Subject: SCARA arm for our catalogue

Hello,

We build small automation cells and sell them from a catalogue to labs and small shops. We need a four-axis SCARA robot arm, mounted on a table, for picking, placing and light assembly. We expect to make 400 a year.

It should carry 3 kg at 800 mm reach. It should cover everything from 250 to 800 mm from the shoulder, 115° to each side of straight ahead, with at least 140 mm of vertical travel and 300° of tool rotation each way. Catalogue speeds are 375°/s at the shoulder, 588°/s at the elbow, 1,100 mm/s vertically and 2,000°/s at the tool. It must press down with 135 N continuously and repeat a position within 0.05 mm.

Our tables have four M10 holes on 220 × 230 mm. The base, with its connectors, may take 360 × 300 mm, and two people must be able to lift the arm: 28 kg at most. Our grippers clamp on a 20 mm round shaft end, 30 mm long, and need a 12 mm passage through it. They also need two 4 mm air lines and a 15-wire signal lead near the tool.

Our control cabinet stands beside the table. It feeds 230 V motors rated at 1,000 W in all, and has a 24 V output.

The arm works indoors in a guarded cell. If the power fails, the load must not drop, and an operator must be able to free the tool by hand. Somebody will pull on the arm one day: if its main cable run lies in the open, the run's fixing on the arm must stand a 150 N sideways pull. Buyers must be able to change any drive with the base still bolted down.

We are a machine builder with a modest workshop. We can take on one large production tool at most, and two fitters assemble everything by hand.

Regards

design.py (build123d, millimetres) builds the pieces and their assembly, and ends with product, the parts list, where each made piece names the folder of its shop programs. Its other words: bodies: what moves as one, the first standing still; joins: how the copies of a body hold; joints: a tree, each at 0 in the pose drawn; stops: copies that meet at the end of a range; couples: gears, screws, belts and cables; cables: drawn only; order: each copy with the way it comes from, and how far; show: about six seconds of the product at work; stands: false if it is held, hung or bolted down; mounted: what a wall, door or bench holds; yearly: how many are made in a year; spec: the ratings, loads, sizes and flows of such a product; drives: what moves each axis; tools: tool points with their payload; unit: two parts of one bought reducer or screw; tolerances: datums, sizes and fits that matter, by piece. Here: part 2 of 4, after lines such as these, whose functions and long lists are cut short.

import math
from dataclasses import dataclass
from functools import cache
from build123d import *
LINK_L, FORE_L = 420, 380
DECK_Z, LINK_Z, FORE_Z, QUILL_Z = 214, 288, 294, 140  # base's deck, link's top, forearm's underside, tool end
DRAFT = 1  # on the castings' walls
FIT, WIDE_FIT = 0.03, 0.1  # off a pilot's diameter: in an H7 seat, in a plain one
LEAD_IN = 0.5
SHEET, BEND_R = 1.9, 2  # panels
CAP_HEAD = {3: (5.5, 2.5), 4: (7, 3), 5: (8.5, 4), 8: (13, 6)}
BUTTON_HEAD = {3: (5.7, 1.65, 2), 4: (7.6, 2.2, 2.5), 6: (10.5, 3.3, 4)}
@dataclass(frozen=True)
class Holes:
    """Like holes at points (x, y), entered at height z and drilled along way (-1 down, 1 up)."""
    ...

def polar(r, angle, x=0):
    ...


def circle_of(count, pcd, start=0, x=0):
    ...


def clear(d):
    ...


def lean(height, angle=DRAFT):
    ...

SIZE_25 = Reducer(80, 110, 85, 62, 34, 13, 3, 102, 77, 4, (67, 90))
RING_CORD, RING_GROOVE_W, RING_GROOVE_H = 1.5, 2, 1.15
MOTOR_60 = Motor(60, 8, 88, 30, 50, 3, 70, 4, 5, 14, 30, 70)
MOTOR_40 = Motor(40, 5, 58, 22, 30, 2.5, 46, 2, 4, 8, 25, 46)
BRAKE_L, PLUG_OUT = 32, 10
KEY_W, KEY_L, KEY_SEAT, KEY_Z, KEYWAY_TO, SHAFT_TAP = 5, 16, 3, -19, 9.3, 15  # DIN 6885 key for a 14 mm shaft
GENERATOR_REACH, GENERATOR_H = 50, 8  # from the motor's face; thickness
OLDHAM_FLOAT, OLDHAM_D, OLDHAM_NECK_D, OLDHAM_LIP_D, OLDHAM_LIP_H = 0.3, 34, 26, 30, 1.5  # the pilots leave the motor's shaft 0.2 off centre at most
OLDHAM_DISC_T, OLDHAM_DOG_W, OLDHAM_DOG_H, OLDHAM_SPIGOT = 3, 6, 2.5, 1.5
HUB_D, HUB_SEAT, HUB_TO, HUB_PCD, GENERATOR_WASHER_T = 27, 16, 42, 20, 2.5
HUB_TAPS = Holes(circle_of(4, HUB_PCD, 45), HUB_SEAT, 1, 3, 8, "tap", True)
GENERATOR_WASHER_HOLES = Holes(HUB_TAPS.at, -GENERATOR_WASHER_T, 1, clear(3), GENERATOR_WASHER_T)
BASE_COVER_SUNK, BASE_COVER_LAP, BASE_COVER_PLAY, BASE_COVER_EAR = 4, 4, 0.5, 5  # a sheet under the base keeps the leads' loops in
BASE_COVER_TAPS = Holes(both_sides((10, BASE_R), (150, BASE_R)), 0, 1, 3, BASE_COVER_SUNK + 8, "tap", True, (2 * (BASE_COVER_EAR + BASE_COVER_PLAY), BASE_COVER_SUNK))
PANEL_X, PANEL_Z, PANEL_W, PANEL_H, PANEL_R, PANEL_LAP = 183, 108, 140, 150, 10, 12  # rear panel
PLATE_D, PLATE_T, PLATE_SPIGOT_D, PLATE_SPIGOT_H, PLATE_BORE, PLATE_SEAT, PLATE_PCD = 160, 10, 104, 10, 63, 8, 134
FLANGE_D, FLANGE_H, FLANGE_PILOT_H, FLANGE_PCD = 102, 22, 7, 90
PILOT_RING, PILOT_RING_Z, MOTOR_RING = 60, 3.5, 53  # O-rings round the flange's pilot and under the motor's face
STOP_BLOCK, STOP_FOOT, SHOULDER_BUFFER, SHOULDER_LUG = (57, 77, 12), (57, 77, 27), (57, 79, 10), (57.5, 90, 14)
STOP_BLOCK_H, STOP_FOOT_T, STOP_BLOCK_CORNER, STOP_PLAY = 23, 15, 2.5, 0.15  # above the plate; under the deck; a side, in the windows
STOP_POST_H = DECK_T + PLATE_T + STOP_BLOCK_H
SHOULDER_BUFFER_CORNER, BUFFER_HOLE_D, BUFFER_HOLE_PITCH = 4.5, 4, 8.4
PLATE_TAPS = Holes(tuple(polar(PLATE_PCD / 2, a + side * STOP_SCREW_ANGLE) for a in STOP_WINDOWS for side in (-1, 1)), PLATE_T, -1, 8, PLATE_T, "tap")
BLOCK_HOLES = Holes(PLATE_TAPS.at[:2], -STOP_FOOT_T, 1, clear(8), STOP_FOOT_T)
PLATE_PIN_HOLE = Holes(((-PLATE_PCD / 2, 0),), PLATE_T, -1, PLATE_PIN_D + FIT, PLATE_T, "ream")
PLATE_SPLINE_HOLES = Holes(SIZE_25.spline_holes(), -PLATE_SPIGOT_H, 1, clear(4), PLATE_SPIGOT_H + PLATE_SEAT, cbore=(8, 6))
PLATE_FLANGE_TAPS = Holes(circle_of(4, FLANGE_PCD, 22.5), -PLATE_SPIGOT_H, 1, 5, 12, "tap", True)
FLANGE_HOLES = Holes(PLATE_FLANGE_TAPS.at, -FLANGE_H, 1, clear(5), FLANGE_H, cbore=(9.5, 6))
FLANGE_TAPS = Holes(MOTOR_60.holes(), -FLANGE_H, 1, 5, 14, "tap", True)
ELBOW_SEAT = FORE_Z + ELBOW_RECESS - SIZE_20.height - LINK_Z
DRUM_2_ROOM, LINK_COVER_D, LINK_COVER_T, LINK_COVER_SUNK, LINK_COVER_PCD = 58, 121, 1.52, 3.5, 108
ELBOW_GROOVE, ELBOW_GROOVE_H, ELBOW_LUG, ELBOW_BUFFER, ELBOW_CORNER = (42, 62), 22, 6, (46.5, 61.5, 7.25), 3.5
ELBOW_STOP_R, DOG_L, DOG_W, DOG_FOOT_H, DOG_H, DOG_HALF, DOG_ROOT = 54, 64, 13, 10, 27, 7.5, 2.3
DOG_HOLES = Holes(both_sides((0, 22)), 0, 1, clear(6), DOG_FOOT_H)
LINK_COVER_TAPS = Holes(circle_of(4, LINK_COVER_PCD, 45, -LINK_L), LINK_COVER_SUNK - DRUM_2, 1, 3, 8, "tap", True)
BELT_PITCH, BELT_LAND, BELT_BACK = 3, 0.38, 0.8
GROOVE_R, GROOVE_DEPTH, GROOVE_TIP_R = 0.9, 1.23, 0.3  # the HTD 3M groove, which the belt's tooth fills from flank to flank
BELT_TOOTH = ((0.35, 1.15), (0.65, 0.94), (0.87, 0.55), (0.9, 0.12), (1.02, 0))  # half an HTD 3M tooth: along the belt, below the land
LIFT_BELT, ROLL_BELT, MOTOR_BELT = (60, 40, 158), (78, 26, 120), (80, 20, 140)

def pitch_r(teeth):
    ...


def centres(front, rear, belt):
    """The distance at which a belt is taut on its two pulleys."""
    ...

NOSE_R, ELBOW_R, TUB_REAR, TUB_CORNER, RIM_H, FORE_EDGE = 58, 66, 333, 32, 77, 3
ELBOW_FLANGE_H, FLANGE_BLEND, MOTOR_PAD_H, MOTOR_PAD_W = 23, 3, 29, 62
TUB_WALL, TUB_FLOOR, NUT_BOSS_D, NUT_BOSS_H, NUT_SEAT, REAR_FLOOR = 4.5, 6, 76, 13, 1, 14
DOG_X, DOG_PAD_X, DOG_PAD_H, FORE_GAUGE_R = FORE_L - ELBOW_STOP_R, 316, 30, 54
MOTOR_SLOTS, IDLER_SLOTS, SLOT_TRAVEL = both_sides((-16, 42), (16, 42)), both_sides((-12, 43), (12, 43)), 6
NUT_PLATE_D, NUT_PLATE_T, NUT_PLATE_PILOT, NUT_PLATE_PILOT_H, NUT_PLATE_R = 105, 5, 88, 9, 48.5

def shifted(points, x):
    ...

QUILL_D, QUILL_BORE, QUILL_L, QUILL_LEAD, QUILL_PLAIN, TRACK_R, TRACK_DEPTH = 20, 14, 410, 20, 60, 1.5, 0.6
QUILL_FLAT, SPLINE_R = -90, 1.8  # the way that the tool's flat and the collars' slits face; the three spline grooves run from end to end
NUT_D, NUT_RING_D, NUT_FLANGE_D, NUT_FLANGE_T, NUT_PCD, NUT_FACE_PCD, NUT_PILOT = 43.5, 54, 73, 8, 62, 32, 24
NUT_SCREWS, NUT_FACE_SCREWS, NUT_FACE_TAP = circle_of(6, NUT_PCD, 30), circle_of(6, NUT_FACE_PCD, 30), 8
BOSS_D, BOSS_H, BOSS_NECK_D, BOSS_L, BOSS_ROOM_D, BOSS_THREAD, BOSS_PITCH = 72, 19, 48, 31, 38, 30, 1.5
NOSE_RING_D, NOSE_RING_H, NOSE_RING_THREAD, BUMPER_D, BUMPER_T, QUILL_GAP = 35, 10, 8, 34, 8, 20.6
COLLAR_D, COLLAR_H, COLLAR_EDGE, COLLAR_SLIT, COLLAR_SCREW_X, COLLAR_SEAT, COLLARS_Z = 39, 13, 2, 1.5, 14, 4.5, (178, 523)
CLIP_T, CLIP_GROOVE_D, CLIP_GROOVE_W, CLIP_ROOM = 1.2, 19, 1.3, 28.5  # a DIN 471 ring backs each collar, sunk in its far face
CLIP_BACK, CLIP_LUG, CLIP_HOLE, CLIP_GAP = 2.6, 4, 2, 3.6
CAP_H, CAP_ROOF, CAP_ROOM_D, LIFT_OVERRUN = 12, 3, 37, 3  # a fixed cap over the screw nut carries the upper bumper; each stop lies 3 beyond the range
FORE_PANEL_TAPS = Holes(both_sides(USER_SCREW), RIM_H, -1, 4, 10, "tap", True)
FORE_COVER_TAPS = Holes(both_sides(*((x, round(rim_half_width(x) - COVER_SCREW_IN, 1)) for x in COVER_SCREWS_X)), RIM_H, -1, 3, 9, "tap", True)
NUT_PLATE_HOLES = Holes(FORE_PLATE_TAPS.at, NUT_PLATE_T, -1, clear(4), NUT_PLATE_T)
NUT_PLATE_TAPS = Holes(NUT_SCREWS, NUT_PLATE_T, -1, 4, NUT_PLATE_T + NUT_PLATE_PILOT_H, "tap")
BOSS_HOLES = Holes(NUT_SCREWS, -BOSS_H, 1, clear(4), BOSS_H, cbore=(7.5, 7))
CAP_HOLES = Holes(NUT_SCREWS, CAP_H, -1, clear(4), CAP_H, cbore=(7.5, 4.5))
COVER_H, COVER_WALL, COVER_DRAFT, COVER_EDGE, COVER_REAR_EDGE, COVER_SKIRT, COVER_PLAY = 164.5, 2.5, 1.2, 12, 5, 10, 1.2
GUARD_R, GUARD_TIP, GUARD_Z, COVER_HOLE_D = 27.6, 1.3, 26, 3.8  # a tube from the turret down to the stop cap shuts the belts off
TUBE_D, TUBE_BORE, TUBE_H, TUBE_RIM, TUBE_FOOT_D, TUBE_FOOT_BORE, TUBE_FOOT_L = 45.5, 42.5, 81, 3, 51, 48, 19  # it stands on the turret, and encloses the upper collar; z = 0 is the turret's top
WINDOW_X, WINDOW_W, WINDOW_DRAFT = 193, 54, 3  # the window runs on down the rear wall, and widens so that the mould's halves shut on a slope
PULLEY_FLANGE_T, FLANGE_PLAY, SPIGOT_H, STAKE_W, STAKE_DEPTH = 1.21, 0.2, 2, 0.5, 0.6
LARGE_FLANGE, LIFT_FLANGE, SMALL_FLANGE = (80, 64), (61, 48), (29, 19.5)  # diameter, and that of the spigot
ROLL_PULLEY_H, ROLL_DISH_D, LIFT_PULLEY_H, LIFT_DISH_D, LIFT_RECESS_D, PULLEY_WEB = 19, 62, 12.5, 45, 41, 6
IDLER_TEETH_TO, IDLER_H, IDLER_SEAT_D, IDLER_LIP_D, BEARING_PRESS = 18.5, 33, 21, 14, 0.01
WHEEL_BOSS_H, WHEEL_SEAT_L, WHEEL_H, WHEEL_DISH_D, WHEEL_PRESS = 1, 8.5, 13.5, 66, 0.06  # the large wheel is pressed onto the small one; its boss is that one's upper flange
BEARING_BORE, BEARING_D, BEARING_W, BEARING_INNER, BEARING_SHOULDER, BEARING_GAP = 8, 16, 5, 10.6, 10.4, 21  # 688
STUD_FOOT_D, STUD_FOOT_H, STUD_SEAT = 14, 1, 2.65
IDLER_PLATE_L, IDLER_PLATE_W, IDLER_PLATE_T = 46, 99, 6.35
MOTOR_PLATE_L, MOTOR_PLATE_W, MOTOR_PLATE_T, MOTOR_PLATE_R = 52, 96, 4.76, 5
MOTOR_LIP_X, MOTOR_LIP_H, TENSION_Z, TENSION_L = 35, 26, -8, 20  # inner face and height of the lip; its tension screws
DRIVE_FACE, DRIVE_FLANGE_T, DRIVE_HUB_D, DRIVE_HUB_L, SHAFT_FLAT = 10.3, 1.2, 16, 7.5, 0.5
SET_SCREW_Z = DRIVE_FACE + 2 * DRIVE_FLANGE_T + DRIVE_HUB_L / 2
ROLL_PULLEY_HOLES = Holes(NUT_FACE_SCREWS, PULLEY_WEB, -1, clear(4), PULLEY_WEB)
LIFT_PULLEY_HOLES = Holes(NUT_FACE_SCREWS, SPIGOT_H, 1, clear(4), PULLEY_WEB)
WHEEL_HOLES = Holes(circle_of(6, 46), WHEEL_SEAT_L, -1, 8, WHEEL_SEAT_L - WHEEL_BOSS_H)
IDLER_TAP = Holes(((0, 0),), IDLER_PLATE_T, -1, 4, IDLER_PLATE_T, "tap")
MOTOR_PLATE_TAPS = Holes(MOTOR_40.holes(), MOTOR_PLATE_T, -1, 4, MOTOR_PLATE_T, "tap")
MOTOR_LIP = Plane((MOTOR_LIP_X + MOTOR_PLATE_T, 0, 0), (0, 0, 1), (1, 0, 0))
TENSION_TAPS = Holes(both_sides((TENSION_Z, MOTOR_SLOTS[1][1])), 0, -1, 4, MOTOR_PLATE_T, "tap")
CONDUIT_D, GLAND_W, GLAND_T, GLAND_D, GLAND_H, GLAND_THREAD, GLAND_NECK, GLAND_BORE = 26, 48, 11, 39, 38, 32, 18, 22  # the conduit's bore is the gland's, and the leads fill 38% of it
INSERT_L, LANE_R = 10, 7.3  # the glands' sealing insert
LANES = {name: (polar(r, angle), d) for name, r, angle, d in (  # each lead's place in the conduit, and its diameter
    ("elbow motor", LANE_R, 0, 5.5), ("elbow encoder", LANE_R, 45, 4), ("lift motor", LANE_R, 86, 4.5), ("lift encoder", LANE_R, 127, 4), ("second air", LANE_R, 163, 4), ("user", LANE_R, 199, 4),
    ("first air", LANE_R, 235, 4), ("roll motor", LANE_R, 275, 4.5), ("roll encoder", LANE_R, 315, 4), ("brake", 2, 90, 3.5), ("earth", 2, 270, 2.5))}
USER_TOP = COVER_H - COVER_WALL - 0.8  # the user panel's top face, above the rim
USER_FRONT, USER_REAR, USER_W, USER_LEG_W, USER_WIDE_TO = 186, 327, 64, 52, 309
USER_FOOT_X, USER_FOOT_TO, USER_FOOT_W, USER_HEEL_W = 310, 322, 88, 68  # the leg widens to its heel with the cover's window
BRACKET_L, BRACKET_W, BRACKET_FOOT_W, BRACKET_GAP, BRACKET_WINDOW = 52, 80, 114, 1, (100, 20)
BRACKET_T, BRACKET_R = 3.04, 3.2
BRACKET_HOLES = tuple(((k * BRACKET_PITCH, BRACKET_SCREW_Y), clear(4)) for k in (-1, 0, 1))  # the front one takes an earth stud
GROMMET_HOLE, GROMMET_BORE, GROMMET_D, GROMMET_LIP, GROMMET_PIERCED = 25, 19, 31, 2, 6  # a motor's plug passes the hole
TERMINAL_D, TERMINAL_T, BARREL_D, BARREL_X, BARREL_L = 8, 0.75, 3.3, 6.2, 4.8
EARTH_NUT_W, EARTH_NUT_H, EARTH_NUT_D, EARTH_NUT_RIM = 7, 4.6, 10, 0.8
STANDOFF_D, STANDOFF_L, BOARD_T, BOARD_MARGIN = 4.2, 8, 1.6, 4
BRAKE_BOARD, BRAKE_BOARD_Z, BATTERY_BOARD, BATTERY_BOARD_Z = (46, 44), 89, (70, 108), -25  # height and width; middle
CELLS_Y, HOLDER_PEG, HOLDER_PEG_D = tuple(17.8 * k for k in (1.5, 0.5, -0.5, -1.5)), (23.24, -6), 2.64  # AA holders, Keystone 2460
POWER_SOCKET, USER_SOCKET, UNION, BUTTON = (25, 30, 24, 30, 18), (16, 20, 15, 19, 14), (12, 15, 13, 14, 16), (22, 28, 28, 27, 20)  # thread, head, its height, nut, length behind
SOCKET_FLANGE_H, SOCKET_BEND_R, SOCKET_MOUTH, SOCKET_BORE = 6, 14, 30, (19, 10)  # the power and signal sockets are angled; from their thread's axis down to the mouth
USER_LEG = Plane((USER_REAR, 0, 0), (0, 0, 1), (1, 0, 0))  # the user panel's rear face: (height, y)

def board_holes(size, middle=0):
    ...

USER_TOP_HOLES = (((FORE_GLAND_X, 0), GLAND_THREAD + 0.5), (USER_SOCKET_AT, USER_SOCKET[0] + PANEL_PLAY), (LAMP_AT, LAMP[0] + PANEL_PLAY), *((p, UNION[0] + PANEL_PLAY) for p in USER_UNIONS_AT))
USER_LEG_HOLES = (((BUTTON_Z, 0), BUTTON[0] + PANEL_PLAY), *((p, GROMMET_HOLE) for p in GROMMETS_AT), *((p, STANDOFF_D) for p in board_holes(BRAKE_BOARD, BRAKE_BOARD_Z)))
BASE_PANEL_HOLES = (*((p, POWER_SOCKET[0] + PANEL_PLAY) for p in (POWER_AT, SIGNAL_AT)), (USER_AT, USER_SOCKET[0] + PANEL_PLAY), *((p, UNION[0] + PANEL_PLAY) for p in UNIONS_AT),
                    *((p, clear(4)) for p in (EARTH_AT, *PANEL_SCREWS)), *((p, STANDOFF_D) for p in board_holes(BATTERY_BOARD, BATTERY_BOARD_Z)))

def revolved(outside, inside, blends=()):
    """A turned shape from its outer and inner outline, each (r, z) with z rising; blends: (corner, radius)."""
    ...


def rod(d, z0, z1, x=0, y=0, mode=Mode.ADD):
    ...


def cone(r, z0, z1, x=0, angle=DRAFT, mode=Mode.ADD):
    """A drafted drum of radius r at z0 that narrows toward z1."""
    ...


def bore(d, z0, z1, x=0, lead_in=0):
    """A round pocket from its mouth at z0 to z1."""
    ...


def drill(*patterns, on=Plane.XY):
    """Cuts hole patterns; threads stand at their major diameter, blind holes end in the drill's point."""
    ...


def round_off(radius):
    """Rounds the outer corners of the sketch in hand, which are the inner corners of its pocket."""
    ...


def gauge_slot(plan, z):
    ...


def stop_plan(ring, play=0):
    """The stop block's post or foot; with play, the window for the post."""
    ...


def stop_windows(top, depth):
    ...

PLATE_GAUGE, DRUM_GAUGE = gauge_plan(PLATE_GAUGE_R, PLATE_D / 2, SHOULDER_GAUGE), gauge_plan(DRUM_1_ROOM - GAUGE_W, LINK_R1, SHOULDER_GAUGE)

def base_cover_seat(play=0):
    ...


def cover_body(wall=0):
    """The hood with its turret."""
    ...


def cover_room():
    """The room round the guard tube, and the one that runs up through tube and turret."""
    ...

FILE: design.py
@cache
def cover_window():
    """For the user panel: through the roof, and down the rear wall."""
    flare = lean(COVER_H + COVER_SKIRT, WINDOW_DRAFT)
    with BuildPart() as window:
        with BuildSketch(Plane((WINDOW_X - flare, 0, -COVER_SKIRT))):
            RectangleRounded(2 * (FORE_L - WINDOW_X), WINDOW_W + 2 * flare, flare + 2, align=(Align.MIN, Align.CENTER))
        extrude(amount=COVER_H + COVER_SKIRT, taper=WINDOW_DRAFT)
    return window.part


@cache
def cover_holes():
    with BuildPart() as holes:
        for x, y in FORE_COVER_TAPS.at:
            rod(COVER_HOLE_D, 0, COVER_WALL, x, y)
    return holes.part


def make_cover():
    with BuildPart() as cover:
        add(cover_body())
        add(cover_room(), mode=Mode.SUBTRACT)
        add([cover_window(), cover_holes()], mode=Mode.SUBTRACT)
    return cover.part


# ================================================================ Turned pieces
def steps(*runs, inside=False, edge=LEAD_IN):
    """An outline (r, z) from runs (diameter, from z, to z) with z rising; edges that stand out are chamfered."""
    way, points = (-1 if inside else 1), []
    for k, (d, z0, z1) in enumerate(runs):
        r = d / 2
        proud = [not 0 <= n < len(runs) or way * (d - runs[n][0]) > 2 * edge for n in (k - 1, k + 1)]
        points += [(r - way * edge, z0), (r, z0 + edge)] if proud[0] else [(r, z0)]
        points += [(r, z1 - edge), (r - way * edge, z1)] if proud[1] else [(r, z1)]
    return points


def tip_d(teeth):
    return round(2 * (pitch_r(teeth) - BELT_LAND), 2)


def root_d(teeth):
    return tip_d(teeth) - 2 * GROOVE_DEPTH


@cache
def toothed(teeth):
    """The plan of an HTD 3M wheel."""
    with BuildSketch() as plan:
        Circle(tip_d(teeth) / 2)
        with PolarLocations(root_d(teeth) / 2 + GROOVE_R, teeth):
            Circle(GROOVE_R, mode=Mode.SUBTRACT)
        fillet(plan.vertices(), GROOVE_TIP_R)
    return plan.sketch


def cut_teeth(teeth, z0, z1):
    with BuildSketch(Plane.XY.offset(z0)) as grooves:
        Circle(tip_d(teeth) / 2 + 1)
        add(toothed(teeth), mode=Mode.SUBTRACT)
    extrude(grooves.sketch, z1 - z0, dir=(0, 0, 1), mode=Mode.SUBTRACT)


def wheel_rim(flange, teeth, z0, z1):
    """The outline of a wheel's spigot, from z0, and of its teeth."""
    return [(flange[1] / 2, z0), (flange[1] / 2, z0 + SPIGOT_H), (tip_d(teeth) / 2, z0 + SPIGOT_H), (tip_d(teeth) / 2, z1)]


def stake(flange, z0=0):
    """A ring punch sinks a groove in the spigot's end, and turns its edge over the flange."""
    r, seat = flange[1] / 2, z0 + SPIGOT_H - PULLEY_FLANGE_T
    add(revolved([(r, z0), (r + STAKE_W, (z0 + seat) / 2), (r + STAKE_W, seat)], [(r, seat)]))
    add(revolved([(r - STAKE_W / 2, z0), (r - 1.5 * STAKE_W, z0 + STAKE_DEPTH)], [(r - 2.5 * STAKE_W, z0)]), mode=Mode.SUBTRACT)


ROLL_PULLEY = (wheel_rim(LARGE_FLANGE, ROLL_BELT[0], 0, ROLL_PULLEY_H), steps((NUT_PILOT, 0, PULLEY_WEB), (ROLL_DISH_D, PULLEY_WEB, ROLL_PULLEY_H), inside=True))
LIFT_PULLEY = (wheel_rim(LIFT_FLANGE, LIFT_BELT[0], 0, LIFT_PULLEY_H),
               steps((LIFT_RECESS_D, 0, SPIGOT_H), (NUT_PILOT, SPIGOT_H, SPIGOT_H + PULLEY_WEB), (LIFT_DISH_D, SPIGOT_H + PULLEY_WEB, LIFT_PULLEY_H), inside=True))
IDLER_SEAT_TO, BEARING_SEAT = IDLER_TEETH_TO + WHEEL_SEAT_L, BEARING_D - BEARING_PRESS
IDLER_PULLEY = ([*wheel_rim(SMALL_FLANGE, ROLL_BELT[1], 0, IDLER_TEETH_TO), ((IDLER_SEAT_D + WHEEL_PRESS) / 2, IDLER_TEETH_TO),
                 *steps((IDLER_SEAT_D + WHEEL_PRESS, IDLER_TEETH_TO, IDLER_SEAT_TO), (IDLER_SEAT_D - 1, IDLER_SEAT_TO, IDLER_H), edge=0.3)[2:]],
                [(BEARING_SEAT / 2 + 0.3, 0), *steps((BEARING_SEAT, SPIGOT_H - 0.3, SPIGOT_H + BEARING_W), (IDLER_LIP_D, SPIGOT_H + BEARING_W, IDLER_H - BEARING_W), (BEARING_SEAT, IDLER_H - BEARING_W, IDLER_H), inside=True, edge=0.3)])
IDLER_WHEEL = ([(SMALL_FLANGE[0] / 2, 0), (SMALL_FLANGE[0] / 2, WHEEL_BOSS_H), *wheel_rim(LARGE_FLANGE, MOTOR_BELT[0], WHEEL_BOSS_H, WHEEL_H)],
               steps((IDLER_SEAT_D, 0, WHEEL_SEAT_L), (WHEEL_DISH_D, WHEEL_SEAT_L, WHEEL_H), inside=True, edge=0.3))
SHOULDER_PLATE = (steps((PLATE_SPIGOT_D - WIDE_FIT, -PLATE_SPIGOT_H, 0), (PLATE_D, 0, PLATE_T)),
                  steps((PLATE_BORE, -PLATE_SPIGOT_H, PLATE_SEAT), (SIZE_25.spline_d, PLATE_SEAT, PLATE_T), inside=True))
MOTOR_FLANGE = (steps((FLANGE_D, -FLANGE_H, 0), (PLATE_BORE - WIDE_FIT, 0, FLANGE_PILOT_H)), steps((MOTOR_60.pilot, -FLANGE_H, FLANGE_PILOT_H), inside=True))
PILOT_GROOVE_D = PLATE_BORE - 2 * RING_GROOVE_H
GENERATOR_HUB = (steps((HUB_D - FIT, HUB_SEAT, HUB_TO)), steps((MOTOR_60.shaft, HUB_SEAT, HUB_TO), inside=True, edge=0.3))
GENERATOR_WASHER = (steps((HUB_D, -GENERATOR_WASHER_T, 0), (MOTOR_60.shaft - 0.2, 0, GENERATOR_REACH - MOTOR_60.shaft_l)),
                    [(clear(5) / 2, -GENERATOR_WASHER_T), (clear(5) / 2, GENERATOR_REACH - MOTOR_60.shaft_l)])
NUT_PLATE = (steps((NUT_PLATE_PILOT - FIT, -NUT_PLATE_PILOT_H, 0), (NUT_PLATE_D, 0, NUT_PLATE_T)), steps((NUT_RING_D, -NUT_PLATE_PILOT_H, NUT_PLATE_T), inside=True))
BOSS_BLENDS = (((BOSS_NECK_D / 2, -BOSS_L), 4), ((BOSS_D / 2, -BOSS_H), 6))
NOSE_BOSS = ([(BOSS_NECK_D / 2, -BOSS_L), (BOSS_NECK_D / 2, -BOSS_H), (BOSS_D / 2, -BOSS_H), (BOSS_D / 2, -1), (BOSS_D / 2 - 1, 0)],
             [(BOSS_THREAD / 2, -BOSS_L), (BOSS_THREAD / 2, -BOSS_H - 2), *steps((BOSS_ROOM_D, -BOSS_H - 2, -3.5), (NUT_RING_D, -3.5, 0), inside=True)[1:]])
NOSE_RING_RELIEF = 2.5
NOSE_RING = ([*steps((NOSE_RING_D, -NOSE_RING_H, 0)), (BOSS_THREAD / 2 - 1.1, 0), (BOSS_THREAD / 2 - 1.1, NOSE_RING_RELIEF), (BOSS_THREAD / 2, NOSE_RING_RELIEF),
              (BOSS_THREAD / 2, NOSE_RING_THREAD - 1), (BOSS_THREAD / 2 - 1, NOSE_RING_THREAD)], steps((QUILL_GAP, -NOSE_RING_H, NOSE_RING_THREAD), inside=True))
STOP_CAP = (steps((NUT_FLANGE_D, 0, CAP_H)), steps((NUT_RING_D, 0, 4), (CAP_ROOM_D, 4, CAP_H - CAP_ROOF), (QUILL_GAP, CAP_H - CAP_ROOF, CAP_H), inside=True))
STOP_COLLAR = ([(COLLAR_D / 2, 0), (COLLAR_D / 2, COLLAR_H)], steps((CLIP_ROOM, 0, CLIP_GROOVE_W), (QUILL_D, CLIP_GROOVE_W, COLLAR_H), inside=True, edge=0.2))
COLLAR_BLENDS = tuple((corner, COLLAR_EDGE) for corner in STOP_COLLAR[0])
COLLAR_SIDE = Plane((0, 0, COLLAR_H / 2), (1, 0, 0), (0, 1, 0))
COLLAR_HOLE = Holes(((COLLAR_SCREW_X, 0),), COLLAR_SEAT, -1, clear(4), COLLAR_SEAT)
COLLAR_TAP = Holes(COLLAR_HOLE.at, 0, -1, 4, COLLAR_D / 2 - 4, "tap")
STUD_L = STUD_SEAT + 2 * BEARING_W + BEARING_GAP - 0.2
IDLER_STUD = (steps((STUD_FOOT_D, 0, STUD_FOOT_H), (BEARING_SHOULDER, STUD_FOOT_H, STUD_SEAT), (BEARING_BORE - 0.01, STUD_SEAT, STUD_L), edge=0.3), [(clear(4) / 2, 0), (clear(4) / 2, STUD_L)])
IDLER_SPACER = (steps((BEARING_SHOULDER, 0, BEARING_GAP), edge=0.2), [(BEARING_BORE / 2 + 0.1, 0), (BEARING_BORE / 2 + 0.1, BEARING_GAP)])
TURRET_TUBE = (steps((TUBE_FOOT_D, -TUBE_FOOT_L, TUBE_RIM), (TUBE_D, TUBE_RIM, TUBE_H)), steps((TUBE_FOOT_BORE, -TUBE_FOOT_L, 0), (TUBE_BORE, 0, TUBE_H), inside=True, edge=0.2))


def make_shoulder_plate():
    with BuildPart() as plate:
        add(revolved(*SHOULDER_PLATE))
        gauge_slot(PLATE_GAUGE, PLATE_T)
        stop_windows(PLATE_T, PLATE_T)
        drill(PLATE_TAPS, PLATE_PIN_HOLE, PLATE_SPLINE_HOLES, PLATE_FLANGE_TAPS)
    return plate.part


def make_motor_flange():
    with BuildPart() as flange:
        add(revolved(*MOTOR_FLANGE))
        add(Pos(Z=PILOT_RING_Z - RING_GROOVE_W / 2) * make_tube(PILOT_GROOVE_D, PLATE_BORE, RING_GROOVE_W), mode=Mode.SUBTRACT)
        ring_groove(MOTOR_RING, -FLANGE_H, RING_GROOVE_H - FLANGE_H)
        drill(FLANGE_HOLES, FLANGE_TAPS)
    return flange.part


def make_generator_hub():
    with BuildPart() as hub:
        add(revolved(*GENERATOR_HUB))
        Box(KEYWAY_TO, KEY_W, HUB_TO, align=(Align.MIN, Align.CENTER, Align.MIN), mode=Mode.SUBTRACT)
        drill(HUB_TAPS)
    return hub.part


def make_generator_washer():
    with BuildPart() as washer:
        add(revolved(*GENERATOR_WASHER))
        drill(GENERATOR_WASHER_HOLES)
    return washer.part


def make_nut_plate():
    with BuildPart() as plate:
        add(revolved(*NUT_PLATE))
        drill(NUT_PLATE_HOLES, NUT_PLATE_TAPS)
    return plate.part


def make_nose_boss():
    with BuildPart() as boss:
        add(revolved(*NOSE_BOSS, BOSS_BLENDS))
        drill(BOSS_HOLES)
    return boss.part


def make_nose_ring():
    return revolved(*NOSE_RING)


def make_stop_cap():
    with BuildPart() as cap:
        add(revolved(*STOP_CAP))
        drill(CAP_HOLES)
    return cap.part


def collar_notch():
    """Room for the clamp screw's head."""
    with BuildSketch(COLLAR_SIDE.offset(COLLAR_SEAT)) as notch:
        SlotCenterPoint((COLLAR_D / 2, 0), (COLLAR_SCREW_X, 0), CAP_HEAD[4][0] + 0.5)
    return notch.sketch


def make_stop_collar():
    with BuildPart() as collar:
        add(revolved(*STOP_COLLAR, COLLAR_BLENDS))
        Box(COLLAR_D, COLLAR_SLIT, COLLAR_H, align=(Align.MIN, Align.CENTER, Align.MIN), mode=Mode.SUBTRACT)
        extrude(collar_notch(), COLLAR_D / 2, dir=COLLAR_SIDE.z_dir, mode=Mode.SUBTRACT)
        drill(COLLAR_HOLE, COLLAR_TAP, on=COLLAR_SIDE)
    return collar.part


def make_idler_stud():
    return revolved(*IDLER_STUD)


def make_idler_spacer():
    return revolved(*IDLER_SPACER)


def make_turret_tube():
    return revolved(*TURRET_TUBE)


def make_roll_pulley(staked=True):
    with BuildPart() as pulley:
        add(revolved(*ROLL_PULLEY))
        drill(ROLL_PULLEY_HOLES)
        if staked:
            stake(LARGE_FLANGE)
        cut_teeth(ROLL_BELT[0], SPIGOT_H, ROLL_PULLEY_H)
    return pulley.part


def make_lift_pulley(staked=True):
    with BuildPart() as pulley:
        add(revolved(*LIFT_PULLEY))
        drill(LIFT_PULLEY_HOLES)
        if staked:
            stake(LIFT_FLANGE)
        cut_teeth(LIFT_BELT[0], SPIGOT_H, LIFT_PULLEY_H)
    return pulley.part


def make_idler_pulley(staked=True):
    with BuildPart() as pulley:
        add(revolved(*IDLER_PULLEY))
        if staked:
            stake(SMALL_FLANGE)
        cut_teeth(ROLL_BELT[1], SPIGOT_H, IDLER_TEETH_TO)
    return pulley.part


def make_idler_wheel(staked=True):
    with BuildPart() as wheel:
        add(revolved(*IDLER_WHEEL))
        drill(WHEEL_HOLES)
        if staked:
            stake(LARGE_FLANGE, WHEEL_BOSS_H)
        cut_teeth(MOTOR_BELT[0], WHEEL_BOSS_H + SPIGOT_H, WHEEL_H)
    return wheel.part


# ================================================================ Stops
def make_stop_block():
    """z = 0 is the deck's underside: the foot lies under it, the post stands up through deck and plate."""
    with BuildPart() as block:
        extrude(stop_plan(STOP_BLOCK), STOP_POST_H, dir=(0, 0, 1))
        chamfer(block.edges().group_by(Axis.Z)[-1], 2 * LEAD_IN)
        extrude(stop_plan(STOP_FOOT), STOP_FOOT_T, dir=(0, 0, -1))
        drill(BLOCK_HOLES)
    return block.part


def dog_foot():
    with BuildSketch() as foot:
        SlotOverall(DOG_L, DOG_W, rotation=90)
    return foot.sketch


def dog_flank(x):
    """Half the toe's width; its flanks point at the elbow's axis, which lies along +x."""
    return lean(ELBOW_STOP_R - x, DOG_HALF)


def dog_seat():
    with BuildSketch(Plane((DOG_X, 0, 0))) as seat:
        SlotOverall(DOG_L + WIDE_FIT, DOG_W + WIDE_FIT, rotation=90)
    return seat.sketch


def make_stop_dog():
    """z = 0 is the forearm's underside: the foot lies in it, the toe hangs below."""
    with BuildPart() as dog:
        extrude(dog_foot(), DOG_FOOT_H)
        with BuildSketch():
            Polygon(*((x, side * dog_flank(x)) for x, side in ((-DOG_W / 2, -1), (DOG_W / 2, -1), (DOG_W / 2, 1), (-DOG_W / 2, 1))), align=None)
        extrude(amount=-DOG_H)
        fillet(dog.edges().filter_by(GeomType.LINE).filter_by_position(Axis.Z, -0.1, 0.1).filter_by_position(Axis.X, -1, 1), DOG_ROOT)
        drill(DOG_HOLES)
    return dog.part


def mid_r(ring):
    return (ring[0] + ring[1]) / 2


def buffer(ring, height, corner, grid):
    """Urethane of 70 Shore D at the shoulder and 60 at the elbow, about its middle; cored holes keep its walls even, and leave it room to swell."""
    (inner, outer, half), axis = ring, -mid_r(ring)
    with BuildPart() as block:
        with BuildSketch():
            Polygon((axis, 0), polar(2 * outer, -half, axis), polar(2 * outer, half, axis), align=None)
        extrude(amount=height, taper=DRAFT)
        cone(outer, 0, height, axis, mode=Mode.INTERSECT)
        cone(inner, 0, height, axis, -DRAFT, Mode.SUBTRACT)
        for radius, side in ((corner, -1), (1, 0)):
            fillet(block.edges().filter_by(lambda e: abs((e % 0.5).Z) > 0.9 and abs((e @ 0.5).Y) > 1).group_by(Axis.X, tol_digits=2)[side], radius)
        with Locations((0, 0, height / 2)), GridLocations(BUFFER_HOLE_PITCH, BUFFER_HOLE_PITCH, grid, grid):
            Cone(BUFFER_HOLE_D / 2 + lean(height / 2), BUFFER_HOLE_D / 2 - lean(height / 2), height, mode=Mode.SUBTRACT)
    return block.part


def make_buffer():
    return buffer(SHOULDER_BUFFER, STOP_BLOCK_H, SHOULDER_BUFFER_CORNER, 2)


def make_elbow_buffer():
    return buffer(ELBOW_BUFFER, ELBOW_GROOVE_H, ELBOW_CORNER, 1)


# ================================================================ Sheet pieces and boards
def punch(holes):
    for at, d in holes:
        with Locations(at):
            Circle(d / 2, mode=Mode.SUBTRACT)


def punch_through(plane, holes, depth):
    with BuildSketch(plane) as punches:
        for at, d in holes:
            with Locations(at):
                Circle(d / 2)
    extrude(punches.sketch, depth, mode=Mode.SUBTRACT)


def folded(points, t=SHEET, r=BEND_R):
    """The section of a sheet folded square; points follow one face, and the metal lies to their left."""
    ways = [(Vector(b) - Vector(a)).normalized() for a, b in zip(points, points[1:])]
    left = [Vector(-w.Y, w.X) * t for w in ways]
    other = [Vector(p) + sum(left[max(k - 1, 0):k + 1], Vector()) for k, p in enumerate(points)]
    with BuildSketch() as section:
        with BuildLine():
            Polyline(*points, *other[::-1], close=True)
        make_face()
        for k in range(1, len(points) - 1):
            turns_left = ways[k - 1].cross(ways[k]).Z > 0
            fillet(section.vertices().sort_by_distance(Vector(points[k]))[0], r + t * turns_left)
            fillet(section.vertices().sort_by_distance(other[k])[0], r + t * (not turns_left))
    return section.sketch


def flanks(*rows):
    """The corners of a strip about the x axis; rows are (x, width) with x rising."""
    return [(x, side * width / 2) for side in (-1, 1) for x, width in rows[::-side]]


def flat(sketch, t):
    with BuildPart() as piece:
        extrude(sketch, t, dir=(0, 0, 1))
    return piece.part


def base_cover_blank():
    with BuildSketch() as blank:
        add(base_cover_seat(BASE_COVER_PLAY))
        with Locations(*BASE_COVER_TAPS.at):
            Circle(BASE_COVER_EAR)
        punch((p, clear(3)) for p in BASE_COVER_TAPS.at)
    return blank.sketch


def link_cover_blank():
    with BuildSketch() as blank:
        Circle(LINK_COVER_D / 2)
        punch((p, clear(3)) for p in shifted(LINK_COVER_TAPS.at, LINK_L))
    return blank.sketch


def bumper_blank():
    with BuildSketch() as blank:
        Circle(BUMPER_D / 2)
        Circle(QUILL_GAP / 2 + 0.2, mode=Mode.SUBTRACT)
    return blank.sketch


def flange_blank(flange):
    with BuildSketch() as blank:
        Circle(flange[0] / 2)
        Circle((flange[1] + FLANGE_PLAY) / 2, mode=Mode.SUBTRACT)
    return blank.sketch


def base_panel_blank():
    with BuildSketch() as blank:
        RectangleRounded(PANEL_H, PANEL_W, PANEL_R)
        punch(BASE_PANEL_HOLES)
    return blank.sketch


def slots(points):
    with Locations(*points):
        SlotCenterToCenter(SLOT_TRAVEL, clear(4), mode=Mode.SUBTRACT)


def idler_plate_blank():
    with BuildSketch() as blank:
        RectangleRounded(IDLER_PLATE_L, IDLER_PLATE_W, 5)
        slots(IDLER_SLOTS)
    return blank.sketch


def make_base_cover():
    return flat(base_cover_blank(), SHEET)


def make_link_cover():
    return flat(link_cover_blank(), LINK_COVER_T)


def make_quill_bumper():
    return flat(bumper_blank(), BUMPER_T)


def make_large_pulley_flange():
    return flat(flange_blank(LARGE_FLANGE), PULLEY_FLANGE_T)


def make_lift_pulley_flange():
    return flat(flange_blank(LIFT_FLANGE), PULLEY_FLANGE_T)


def make_small_pulley_flange():
    return flat(flange_blank(SMALL_FLANGE), PULLEY_FLANGE_T)


def make_base_panel():
    return flat(base_panel_blank(), SHEET)


def make_idler_plate():
    with BuildPart() as plate:
        extrude(idler_plate_blank(), IDLER_PLATE_T, dir=(0, 0, 1))
        drill(IDLER_TAP)
    return plate.part

def make_motor_plate():
    with BuildPart() as plate:
        with BuildSketch(Plane.XZ):
            add(folded([(-MOTOR_PLATE_L / 2, 0), (MOTOR_LIP_X, 0), (MOTOR_LIP_X, MOTOR_PLATE_T - MOTOR_LIP_H)], MOTOR_PLATE_T, MOTOR_PLATE_R))
        extrude(amount=MOTOR_PLATE_W / 2, both=True)
        with BuildSketch():
            Circle(MOTOR_40.pilot / 2 + 0.1)
            with Locations(*MOTOR_SLOTS):
                SlotCenterToCenter(SLOT_TRAVEL, clear(4))
        extrude(amount=MOTOR_PLATE_T, mode=Mode.SUBTRACT)
        drill(MOTOR_PLATE_TAPS)
        drill(TENSION_TAPS, on=MOTOR_LIP)
    return plate.part


def make_cable_bracket():
    """One of two; they meet round the gland's neck, whose nut clamps them to the user panel."""
    top, leg, foot = USER_TOP - SHEET - BRACKET_T, BRACKET_W / 2 - BRACKET_T, BRACKET_FOOT_W / 2
    with BuildPart() as bracket:
        with BuildSketch(Plane.YZ):
            add(folded([(BRACKET_GAP / 2, top), (leg, top), (leg, 0), (foot, 0)], BRACKET_T, BRACKET_R))
        extrude(amount=BRACKET_L / 2, both=True)
        with BuildSketch(Plane.XZ):
            with Locations((0, (top + BRACKET_T) / 2)):
                SlotOverall(*BRACKET_WINDOW, rotation=90)
        extrude(amount=foot, both=True, mode=Mode.SUBTRACT)
        punch_through(Plane.XY.offset(top), [((0, 0), GLAND_THREAD + 0.5)], BRACKET_T)
        punch_through(Plane.XY, BRACKET_HOLES, BRACKET_T)
    return bracket.part


def make_user_panel():
    with BuildPart() as panel:
        with BuildSketch(Plane.XZ):
            add(folded([(USER_FOOT_X, 0), (USER_REAR, 0), (USER_REAR, USER_TOP), (USER_FRONT, USER_TOP)]))
        extrude(amount=USER_HEEL_W / 2, both=True)
        with BuildSketch(USER_LEG):
            Polygon(*flanks((0, USER_HEEL_W), (SHEET + BEND_R, USER_HEEL_W), (USER_TOP - SHEET - BEND_R, USER_LEG_W), (USER_TOP, USER_LEG_W)), align=None)
        extrude(amount=USER_FRONT - USER_REAR, mode=Mode.INTERSECT)
        for x0, x1, width, z in ((USER_FRONT, USER_WIDE_TO, USER_W, USER_TOP - SHEET), (USER_FOOT_X, USER_FOOT_TO, USER_FOOT_W, 0)):
            with BuildSketch(Plane(((x0 + x1) / 2, 0, z))):
                RectangleRounded(x1 - x0, width, 3)
            extrude(amount=SHEET)
        punch_through(Plane.XY.offset(USER_TOP), USER_TOP_HOLES, -SHEET)
        punch_through(USER_LEG, USER_LEG_HOLES, -SHEET)
        punch_through(Plane.XY, [(p, clear(4)) for p in FORE_PANEL_TAPS.at], SHEET)
    return panel.part


def board(size, holes=()):
    with BuildPart() as laminate:
        with BuildSketch():
            Rectangle(*size)
            punch([*((p, 3.2) for p in board_holes(size)), *holes])
        extrude(amount=BOARD_T)
    return laminate.part


def make_battery_board():
    return board(BATTERY_BOARD, [((side * HOLDER_PEG[0], y + side * HOLDER_PEG[1]), HOLDER_PEG_D) for y in CELLS_Y for side in (-1, 1)])


def make_brake_board():
    return board(BRAKE_BOARD)


# ================================================================ Bought units
RACE, RUN = 3, 0.04  # a raceway's depth, and the play drawn between parts that turn


def race(r, z):
    return [(r, z - RACE), (r + RACE, z), (r, z + RACE)]


def ring_groove(bore_d, z0, z1):
    with BuildSketch(Plane.XY.offset(min(z0, z1))) as groove:
        Circle((bore_d + RING_CORD + RING_GROOVE_W) / 2)
        Circle((bore_d + RING_CORD - RING_GROOVE_W) / 2, mode=Mode.SUBTRACT)
    extrude(groove.sketch, abs(z1 - z0), mode=Mode.SUBTRACT)


def make_circular_spline(unit):
    with BuildPart() as spline:
        add(revolved(steps((unit.spline_d - FIT, 0, unit.spline_h)), [(unit.flex_d / 2 + RUN, 0), (unit.flex_d / 2 + RUN, unit.spline_h)]))
        ring_groove(unit.rings[0], 0, RING_GROOVE_H)
        drill(Holes(unit.spline_holes(), 0, 1, unit.screw, unit.spline_h))
    return spline.part


def make_roller_inner_ring(unit):
    r, top = unit.spline_d / 2, unit.height - unit.brim_h
    return revolved([(r, unit.spline_h), *race(r, (unit.spline_h + top) / 2), (r, top - 0.5)], [(unit.flex_d / 2 + 1, unit.spline_h), (unit.flex_d / 2 + 1, top - 0.5)])


def make_roller_outer_ring(unit):
    r, top = unit.spline_d / 2 + RUN, unit.height - unit.brim_h
    with BuildPart() as ring:
        add(revolved(steps((unit.outer_d - FIT, unit.spline_h + 1, top), edge=0.3), [(r, unit.spline_h + 1), *race(r, (unit.spline_h + top) / 2), (r, top)]))
        drill(Holes(unit.outer_holes(), 0, 1, clear(unit.screw), top))
    return ring.part


def make_flexspline(unit):
    r, brim, top = unit.flex_d / 2, unit.rings[1] / 2 - 3, unit.height
    with BuildPart() as hat:
        add(revolved([(r, 1), (r, top - 1.6), (brim, top - 1.6), (brim, top - unit.brim_h), *steps((unit.outer_d - FIT, top - unit.brim_h, top))],
                     [(r - 0.6, 1), (r - 0.6, top - 1), (brim, top - 1), (brim, top)]))
        ring_groove(unit.rings[1], top - RING_GROOVE_H, top)
        drill(Holes(unit.outer_holes(), top, -1, clear(unit.screw), unit.brim_h))
    return hat.part


def make_wave_generator(unit):
    lip, across = OLDHAM_LIP_H + RUN, 2 * OLDHAM_FLOAT
    with BuildPart() as generator:
        add(revolved(steps((unit.flex_d - 1.2 - 2 * RUN, 0, GENERATOR_H)), steps((OLDHAM_LIP_D + across, 0, lip), (OLDHAM_NECK_D + across, lip, GENERATOR_H), inside=True, edge=0.2)))
        with Locations((0, 0, GENERATOR_H)):
            Box(OLDHAM_D + across, OLDHAM_DOG_W + RUN, 2 * OLDHAM_DOG_H, mode=Mode.SUBTRACT)
    return generator.part


def make_oldham_disc():
    """Its dogs slide along x in the wave generator, and along y in the hub."""
    low, top = GENERATOR_H + RUN, GENERATOR_H + OLDHAM_DISC_T - RUN
    with BuildPart() as disc:
        rod(2 * OLDHAM_D, low, top)
        with Locations(Pos(Z=low), Pos(Z=top) * Rot(Z=90)):
            Box(2 * OLDHAM_D, OLDHAM_DOG_W, 2 * OLDHAM_DOG_H)
        add(make_tube(OLDHAM_NECK_D + 2 * OLDHAM_FLOAT, OLDHAM_D, HUB_SEAT), mode=Mode.INTERSECT)
    return disc.part


def make_oldham_hub():
    shoulder, top = GENERATOR_H + OLDHAM_DISC_T, HUB_SEAT + OLDHAM_SPIGOT
    with BuildPart() as hub:
        add(revolved(steps((OLDHAM_LIP_D, 0, OLDHAM_LIP_H), (OLDHAM_NECK_D, OLDHAM_LIP_H, shoulder), (OLDHAM_D, shoulder, top), edge=0.2),
                     steps((MOTOR_60.shaft, 0, HUB_SEAT), (HUB_D, HUB_SEAT, top), inside=True, edge=0.3)))
        with BuildSketch(Plane.XY.offset(shoulder)):
            Rectangle(OLDHAM_DOG_W + RUN, 2 * OLDHAM_D)
            Circle(OLDHAM_NECK_D / 2, mode=Mode.SUBTRACT)
        extrude(amount=OLDHAM_DOG_H, mode=Mode.SUBTRACT)
        drill(Holes(HUB_TAPS.at, 0, 1, clear(3), HUB_SEAT))
    return hub.part


def make_o_ring(bore_d):
    with BuildPart() as ring:
        Torus((bore_d + RING_CORD) / 2, RING_CORD / 2)
    return ring.part


def motor_section(m):
    """The frame's square, notched at the corners for the screws."""
    notch = m.side - 2 * polar(m.pcd / 2, 45)[0] + CAP_HEAD[m.screw][0] + 1.5
    with BuildSketch() as section:
        Rectangle(m.side, m.side)
        with GridLocations(m.side, m.side, 2, 2):
            RectangleRounded(notch, notch, notch / 5, mode=Mode.SUBTRACT)
        round_off(1.5)
    return section.sketch


def plug(m, z):
    with Locations((-m.side / 2, 0, z)):
        Box(PLUG_OUT, 16, 14, align=(Align.MAX, Align.CENTER, Align.CENTER))


def rotor_outline(m, play=0):
    """Shaft, magnets and rear journal."""
    shaft, core = (m.shaft - FIT / 2) / 2 + play, m.side / 4 + play
    z0, z1 = 2 * m.flange - play, m.stator - 2 * m.flange + play
    return [(shaft, z0), (core, z0), (core, z1), (shaft, z1), (shaft, m.stator - 0.5 + 13 * play)]


def make_motor_case(m):
    with BuildPart() as case:
        with BuildSketch():
            RectangleRounded(m.side, m.side, 3)
            punch((p, clear(m.screw)) for p in m.holes())
        extrude(amount=m.flange)
        extrude(Pos(Z=m.flange) * motor_section(m), m.stator - m.flange, dir=(0, 0, 1))
        rod(m.pilot - FIT, -m.pilot_h, 0)
        plug(m, m.plug_z)
        room = rotor_outline(m, RUN)
        add(revolved([(room[0][0], -m.pilot_h), *room], [(0, -m.pilot_h), (0, room[-1][1])]), mode=Mode.SUBTRACT)
    return case.part


def make_motor_rotor(m):
    outline = rotor_outline(m)
    r = outline[0][0]
    with BuildPart() as rotor:
        add(revolved([(r - LEAD_IN, -m.shaft_l), (r, LEAD_IN - m.shaft_l), *outline], [(0, -m.shaft_l), (0, outline[-1][1])]))
        if m is MOTOR_60:
            with BuildSketch(Plane.YZ.offset(m.shaft / 2 - KEY_SEAT)):
                with Locations((0, KEY_Z)):
                    SlotOverall(KEY_L, KEY_W, rotation=90)
            extrude(amount=KEY_W, mode=Mode.SUBTRACT)
            rod(5, -m.shaft_l, SHAFT_TAP - m.shaft_l, mode=Mode.SUBTRACT)
        else:
            with Locations((m.shaft / 2 - SHAFT_FLAT, 0, -m.shaft_l)):
                Box(m.shaft, m.shaft, m.shaft_l - m.pilot_h - 1, align=(Align.MIN, Align.CENTER, Align.MIN), mode=Mode.SUBTRACT)
    return rotor.part


def make_motor_end(m, length):
    """An encoder's cap or a holding brake, with its plug."""
    with BuildPart() as end:
        extrude(motor_section(m), length, dir=(0, 0, 1))
        plug(m, length / 2)
    return end.part


def make_key():
    with BuildPart() as key:
        with BuildSketch(Plane.YZ.offset(MOTOR_60.shaft / 2 - KEY_SEAT)):
            SlotOverall(KEY_L, KEY_W, rotation=90)
        extrude(amount=KEY_W)
    return key.part


def spline_rows(flat):
    """The three rows of balls, one of them opposite the tool's flat."""
    return circle_of(3, QUILL_D + 2 * (SPLINE_R - TRACK_DEPTH) - 0.4, flat + 180)


def make_quill():
    """The spline runs out at the tool's end and the screw at the top, so that each nut goes on over its end."""
    r = (QUILL_D - FIT / 2) / 2
    track = r + TRACK_R - TRACK_DEPTH
    with BuildPart() as turn:
        with BuildLine() as helix:
            Helix(QUILL_LEAD, QUILL_LEAD, track)
        with BuildSketch(Plane.XZ):
            with Locations((track, 0)):
                Circle(TRACK_R)
        sweep(path=helix.line, is_frenet=True)
    with BuildPart() as quill:
        add(revolved(steps((2 * r, 0, QUILL_L)), steps((QUILL_BORE, 0, QUILL_L), inside=True)))
        for z in range(QUILL_PLAIN, QUILL_L, QUILL_LEAD):
            add(Pos(Z=z) * Rot(Z=QUILL_FLAT + 240) * turn.part, mode=Mode.SUBTRACT)
        for x, y in spline_rows(QUILL_FLAT):
            rod(2 * SPLINE_R, 0, QUILL_L, x, y, Mode.SUBTRACT)
        for z in (COLLARS_Z[0] + CLIP_GROOVE_W - CLIP_T, COLLARS_Z[1] + COLLAR_H + CLIP_T - 2 * CLIP_GROOVE_W):
            add(Pos(Z=z - QUILL_Z) * make_tube(CLIP_GROOVE_D, QUILL_D + 1, CLIP_GROOVE_W), mode=Mode.SUBTRACT)
        with Locations(Rot(Z=QUILL_FLAT) * Pos(r - 1, 0, 18)):  # the tool's flat
            Box(2, QUILL_D, 18, align=(Align.MIN, Align.CENTER, Align.CENTER), mode=Mode.SUBTRACT)
    return quill.part


def make_nut_ring():
    """The flanged outer ring in which a nut turns; z = 0 is the flange's seat."""
    r, low, top = NUT_D / 2 + RUN, NUT_SEAT - NUT_BOSS_H, NUT_FLANGE_T + 3
    with BuildPart() as ring:
        add(revolved(steps((NUT_RING_D - FIT, low, 0), (NUT_FLANGE_D, 0, NUT_FLANGE_T), (NUT_RING_D - FIT, NUT_FLANGE_T, top)), [(r, low), *race(r, -5), *race(r, 4), (r, top)]))
        drill(Holes(NUT_SCREWS, 0, 1, clear(4), NUT_FLANGE_T))
    return ring.part


def make_nut(inward, outward, splined=False):
    r, top = NUT_D / 2, NUT_FLANGE_T + 3
    with BuildPart() as nut:
        add(revolved([*steps((NUT_PILOT - FIT, -inward - 3, -inward))[:2], ((NUT_PILOT - FIT) / 2, -inward), (r, -inward), *race(r, -5), *race(r, 4), (r, top), (NOSE_RING_D / 2, top), (NOSE_RING_D / 2, outward)],
                     [(QUILL_D / 2 + RUN, -inward - 3), (QUILL_D / 2 + RUN, outward)]))
        drill(Holes(NUT_FACE_SCREWS, -inward, 1, 4, NUT_FACE_TAP))
        if splined:  # this nut stands on its head
            for x, y in spline_rows(-QUILL_FLAT):
                rod(2 * (SPLINE_R - RUN), -inward, outward, x, y)
    return nut.part


def make_drive_pulley(teeth):
    """Flanged, with two set screws; z = 0 is its lower face."""
    top = DRIVE_FACE + 2 * DRIVE_FLANGE_T
    with BuildPart() as pulley:
        extrude(Pos(Z=DRIVE_FLANGE_T) * toothed(teeth), DRIVE_FACE, dir=(0, 0, 1))
        rod(tip_d(teeth) + 4.6, 0, DRIVE_FLANGE_T)
        rod(tip_d(teeth) + 4.6, top - DRIVE_FLANGE_T, top)
        rod(DRIVE_HUB_D, top, top + DRIVE_HUB_L)
        bore(MOTOR_40.shaft, top + DRIVE_HUB_L, 0, lead_in=0.3)
        for angle in (0, 90):
            with Locations(Pos(Z=SET_SCREW_Z) * Rot(Z=angle) * Rot(Y=90)):
                Cylinder(2, DRIVE_HUB_D, align=(Align.CENTER, Align.CENTER, Align.MIN), mode=Mode.SUBTRACT)
    return pulley.part


def make_belt(teeth, width):
    """Drawn in place: the front pulley on the origin, the rear one along +x."""
    r1, r2, c = pitch_r(teeth[0]), pitch_r(teeth[1]), centres(*teeth)
    a = math.asin((r1 - r2) / c)
    run, wrap = c * math.cos(a), r2 * (math.pi - 2 * a)

    def point(s, h):
        """s along the pitch line from the front, h outside it."""
        s = (s - r1 * (math.pi / 2 + a)) % (teeth[2] * BELT_PITCH)
        if s < run:
            return (r1 + h) * math.sin(a) + s * math.cos(a), (r1 + h) * math.cos(a) - s * math.sin(a)
        if s < run + wrap:
            return polar(r2 + h, math.degrees(math.pi / 2 - a - (s - run) / r2), c)
        if s < 2 * run + wrap:
            s -= run + wrap
            return c + (r2 + h) * math.sin(a) - s * math.cos(a), -(r2 + h) * math.cos(a) - s * math.sin(a)
        return polar(r1 + h, math.degrees(a - math.pi / 2 - (s - 2 * run - wrap) / r1))

    tooth = [(-u, depth) for u, depth in BELT_TOOTH[::-1]] + list(BELT_TOOTH)
    p, q = polar(r1 + BELT_BACK, 90 - math.degrees(a)), polar(r2 + BELT_BACK, 90 - math.degrees(a), c)
    with BuildLine() as back:
        Line(p, q)
        ThreePointArc(q, (c + r2 + BELT_BACK, 0), (q[0], -q[1]))
        Line((q[0], -q[1]), (p[0], -p[1]))
        ThreePointArc((p[0], -p[1]), (-r1 - BELT_BACK, 0), p)
    inside = Wire.make_polygon([point(k * BELT_PITCH + u, -BELT_LAND - depth) for k in range(teeth[2]) for u, depth in tooth])
    with BuildPart() as belt:
        extrude(Pos(Z=-width / 2) * Face(back.wire(), [inside]), width, dir=(0, 0, 1))
    return belt.part


def make_gland():
    with BuildPart() as gland:
        with BuildSketch():
            RectangleRounded(GLAND_W, GLAND_W, 3)
        extrude(amount=GLAND_T)
        rod(GLAND_D, GLAND_T, GLAND_H)
        fillet(gland.edges().group_by(Axis.Z)[-1], 4)
        rod(GLAND_THREAD, -GLAND_NECK, 0)
        bore(GLAND_BORE, GLAND_H, -GLAND_NECK)
        bore(CONDUIT_D + 0.4, GLAND_H, GLAND_T)
    return gland.part


def make_gland_insert():
    """Grips each lead and shuts the gland."""
    with BuildPart() as insert:
        with BuildSketch():
            Circle(GLAND_BORE / 2 + 0.5)
            punch(LANES.values())
        extrude(amount=INSERT_L / 2, both=True)
    return insert.part


def make_fitting(size, passage=0, waist=0.65):
    """A socket, union or button whose head stands on z = 0 and whose thread passes the panel."""
    thread, head, height, _, behind = size
    with BuildPart() as fitting:
        rod(head, 0, 0.6 * height)
        rod(waist * head, 0.6 * height, height)
        fillet(fitting.edges().filter_by(GeomType.CIRCLE).filter_by(lambda e: e.arc_center.Z > 1 and (e.radius > 0.49 * head or e.arc_center.Z > 0.9 * height)), 1)
        rod(thread, -behind, 0)
        if passage:
            bore(passage, height, -behind)
    return fitting.part


def make_angled_socket():
    """Its mouth faces down, along -x: the plug hangs close to the base's wall, and its lead leaves along the floor."""
    thread, head, height, _, behind = POWER_SOCKET
    neck = height - SOCKET_BEND_R
    with BuildPart() as elbow:
        rod(thread, -behind, neck)
        rod(head, 0, SOCKET_FLANGE_H)
        with BuildSketch(Plane.XY.offset(neck)):
            Circle(thread / 2)
        revolve(axis=Axis((-SOCKET_BEND_R, 0, neck), (0, -1, 0)), revolution_arc=90)
        with Locations(Pos(-SOCKET_MOUTH, 0, height) * Rot(Y=90)):
            Cylinder(thread / 2 - 1, SOCKET_MOUTH - SOCKET_BEND_R, align=(Align.CENTER, Align.CENTER, Align.MIN))
            Cylinder(SOCKET_BORE[0] / 2, SOCKET_BORE[1], align=(Align.CENTER, Align.CENTER, Align.MIN), mode=Mode.SUBTRACT)
    return elbow.part


def make_hex_nut(thread, across, height):
    with BuildPart() as nut:
        with BuildSketch():
            RegularPolygon(across / 2, 6, major_radius=False, rotation=30)
            Circle(thread / 2, mode=Mode.SUBTRACT)
        extrude(amount=height)
    return nut.part


def make_grommet():
    hole, lip, low = GROMMET_HOLE / 2, GROMMET_D / 2, -SHEET - GROMMET_LIP
    return revolved([(lip, low), (lip, -SHEET), (hole, -SHEET), (hole, 0), (lip, 0), (lip, GROMMET_LIP)],
                    [(GROMMET_BORE / 2, low), (GROMMET_BORE / 2, GROMMET_LIP / 2), (GROMMET_PIERCED / 2, GROMMET_LIP / 2), (GROMMET_PIERCED / 2, GROMMET_LIP)])


def make_coupler(size):
    """A keyed plug in its socket, with a latch across the seam."""
    with BuildPart() as coupler:
        Box(*size, align=(Align.CENTER, Align.CENTER, Align.MIN))
        with Locations((size[0] / 2, 0, size[2] / 2)):
            Box(2, size[1] / 3, size[2] / 2, align=(Align.MIN, Align.CENTER, Align.CENTER))
    return coupler.part


def make_ring_terminal():
    with BuildPart() as terminal:
        with BuildSketch():
            Circle(TERMINAL_D / 2)
            Rectangle(BARREL_X + 0.6, BARREL_D - 0.5, align=(Align.MIN, Align.CENTER))
            Circle(4.3 / 2, mode=Mode.SUBTRACT)
        extrude(amount=TERMINAL_T)
        add(Pos(BARREL_X, 0, BARREL_D / 2 + 0.05) * Rot(Y=90) * make_tube(BARREL_D - 2 * TERMINAL_T, BARREL_D, BARREL_L))
    return terminal.part


# ================================================================ Standard parts
def socket(across, z, depth):
    with BuildSketch(Plane.XY.offset(z)) as hexagon:
        RegularPolygon(across / 2, 6, major_radius=False)
    extrude(hexagon.sketch, -depth, mode=Mode.SUBTRACT)


def shank(d, length):
    return [(0.38 * d, -length), (d / 2, 0.12 * d - length), (d / 2, 0)]


@cache
def make_cap_screw(d, length):
    head, key = CAP_HEAD[d]
    with BuildPart() as screw:
        add(revolved([*shank(d, length), (head / 2, 0), (head / 2, 0.9 * d), (0.45 * head, d)], [(0, -length), (0, d)]))
        socket(key, d, 0.55 * d)
    return screw.part


@cache
def make_button_screw(d, length):
    head, height, key = BUTTON_HEAD[d]
    with BuildPart() as screw:
        add(revolved([*shank(d, length), (head / 2, 0), (head / 2, 0.15 * height), (0.4 * head, 0.6 * height), (0.23 * head, height)], [(0, -length), (0, height)]))
        socket(key, height, 0.65 * height)
    return screw.part


@cache
def make_set_screw(length):
    with BuildPart() as screw:
        add(revolved(shank(4, length), [(0, -length), (0, 0)]))
        socket(2, 0, 2)
    return screw.part


def make_earth_nut():
    with BuildPart() as nut:
        add(make_hex_nut(4, EARTH_NUT_W, EARTH_NUT_H))
        add(revolved([(EARTH_NUT_D / 2, 0), (EARTH_NUT_D / 2, EARTH_NUT_RIM), (EARTH_NUT_W / 2 - 0.1, 1.8 * EARTH_NUT_RIM)], [(2, 0), (2, 1.8 * EARTH_NUT_RIM)]))
    return nut.part


def make_circlip():
    """Sprung into its groove, with its gap toward -y."""
    inner, across = CLIP_GROOVE_D / 2, (CLIP_GAP + CLIP_LUG) / 2
    with BuildPart() as ring:
        with BuildSketch():
            with Locations((0, 0.2 * CLIP_BACK)):
                Circle(inner + 0.8 * CLIP_BACK)
            with Locations((-across, -0.6 * inner), (across, -0.6 * inner)):
                Rectangle(CLIP_LUG, inner + CLIP_LUG, align=(Align.CENTER, Align.MAX))
            Circle(inner + CLIP_LUG, mode=Mode.INTERSECT)
            Circle(inner, mode=Mode.SUBTRACT)
            Rectangle(CLIP_GAP, inner + 2 * CLIP_LUG, align=(Align.CENTER, Align.MAX), mode=Mode.SUBTRACT)
            punch(((side * across, -math.sqrt((inner + CLIP_LUG - CLIP_HOLE) ** 2 - across ** 2)), CLIP_HOLE) for side in (-1, 1))
        extrude(amount=CLIP_T)
    return ring.part


def make_pin(d, length):
    return revolved(steps((d, 0, length), edge=d / 10), [(0, 0), (0, length)])


def make_tube(inner, outer, length):
    return revolved([(outer / 2, 0), (outer / 2, length)], [(inner / 2, 0), (inner / 2, length)])


def make_bearing_outer_ring():
    r, shield = BEARING_INNER / 2 + RUN, BEARING_D / 2 - 1.4
    return revolved([(BEARING_D / 2, 0), (BEARING_D / 2, BEARING_W)], [(shield, 0), (shield, 0.3), (r, 0.3), (r, BEARING_W - 0.3), (shield, BEARING_W - 0.3), (shield, BEARING_W)])


# ================================================================ Places
UP, DOWN, FLIP = 1, -1, Rot(X=180)
QUILL_X = -LINK_L - FORE_L
WORLD, PLATE, LINK, FORE = Location(), Pos(Z=DECK_Z), Pos(Z=LINK_Z), Pos(QUILL_X, 0, FORE_Z)
RIM, BASE_COVER = FORE * Pos(Z=RIM_H), Pos(Z=BASE_COVER_SUNK - SHEET)
FLANGE = PLATE * Pos(Z=-PLATE_SPIGOT_H)
SHOULDER_GEAR, ELBOW_GEAR = PLATE * Pos(Z=PLATE_SEAT), LINK * Pos(-LINK_L, 0, ELBOW_SEAT)
SHOULDER_MOTOR, ELBOW_MOTOR = FLANGE * Pos(Z=-FLANGE_H) * Rot(Y=180), FORE * Pos(FORE_L, 0, MOTOR_PAD_H)
SHOULDER_HUB, ELBOW_HUB = (m * Pos(Z=-GENERATOR_REACH) for m in (SHOULDER_MOTOR, ELBOW_MOTOR))
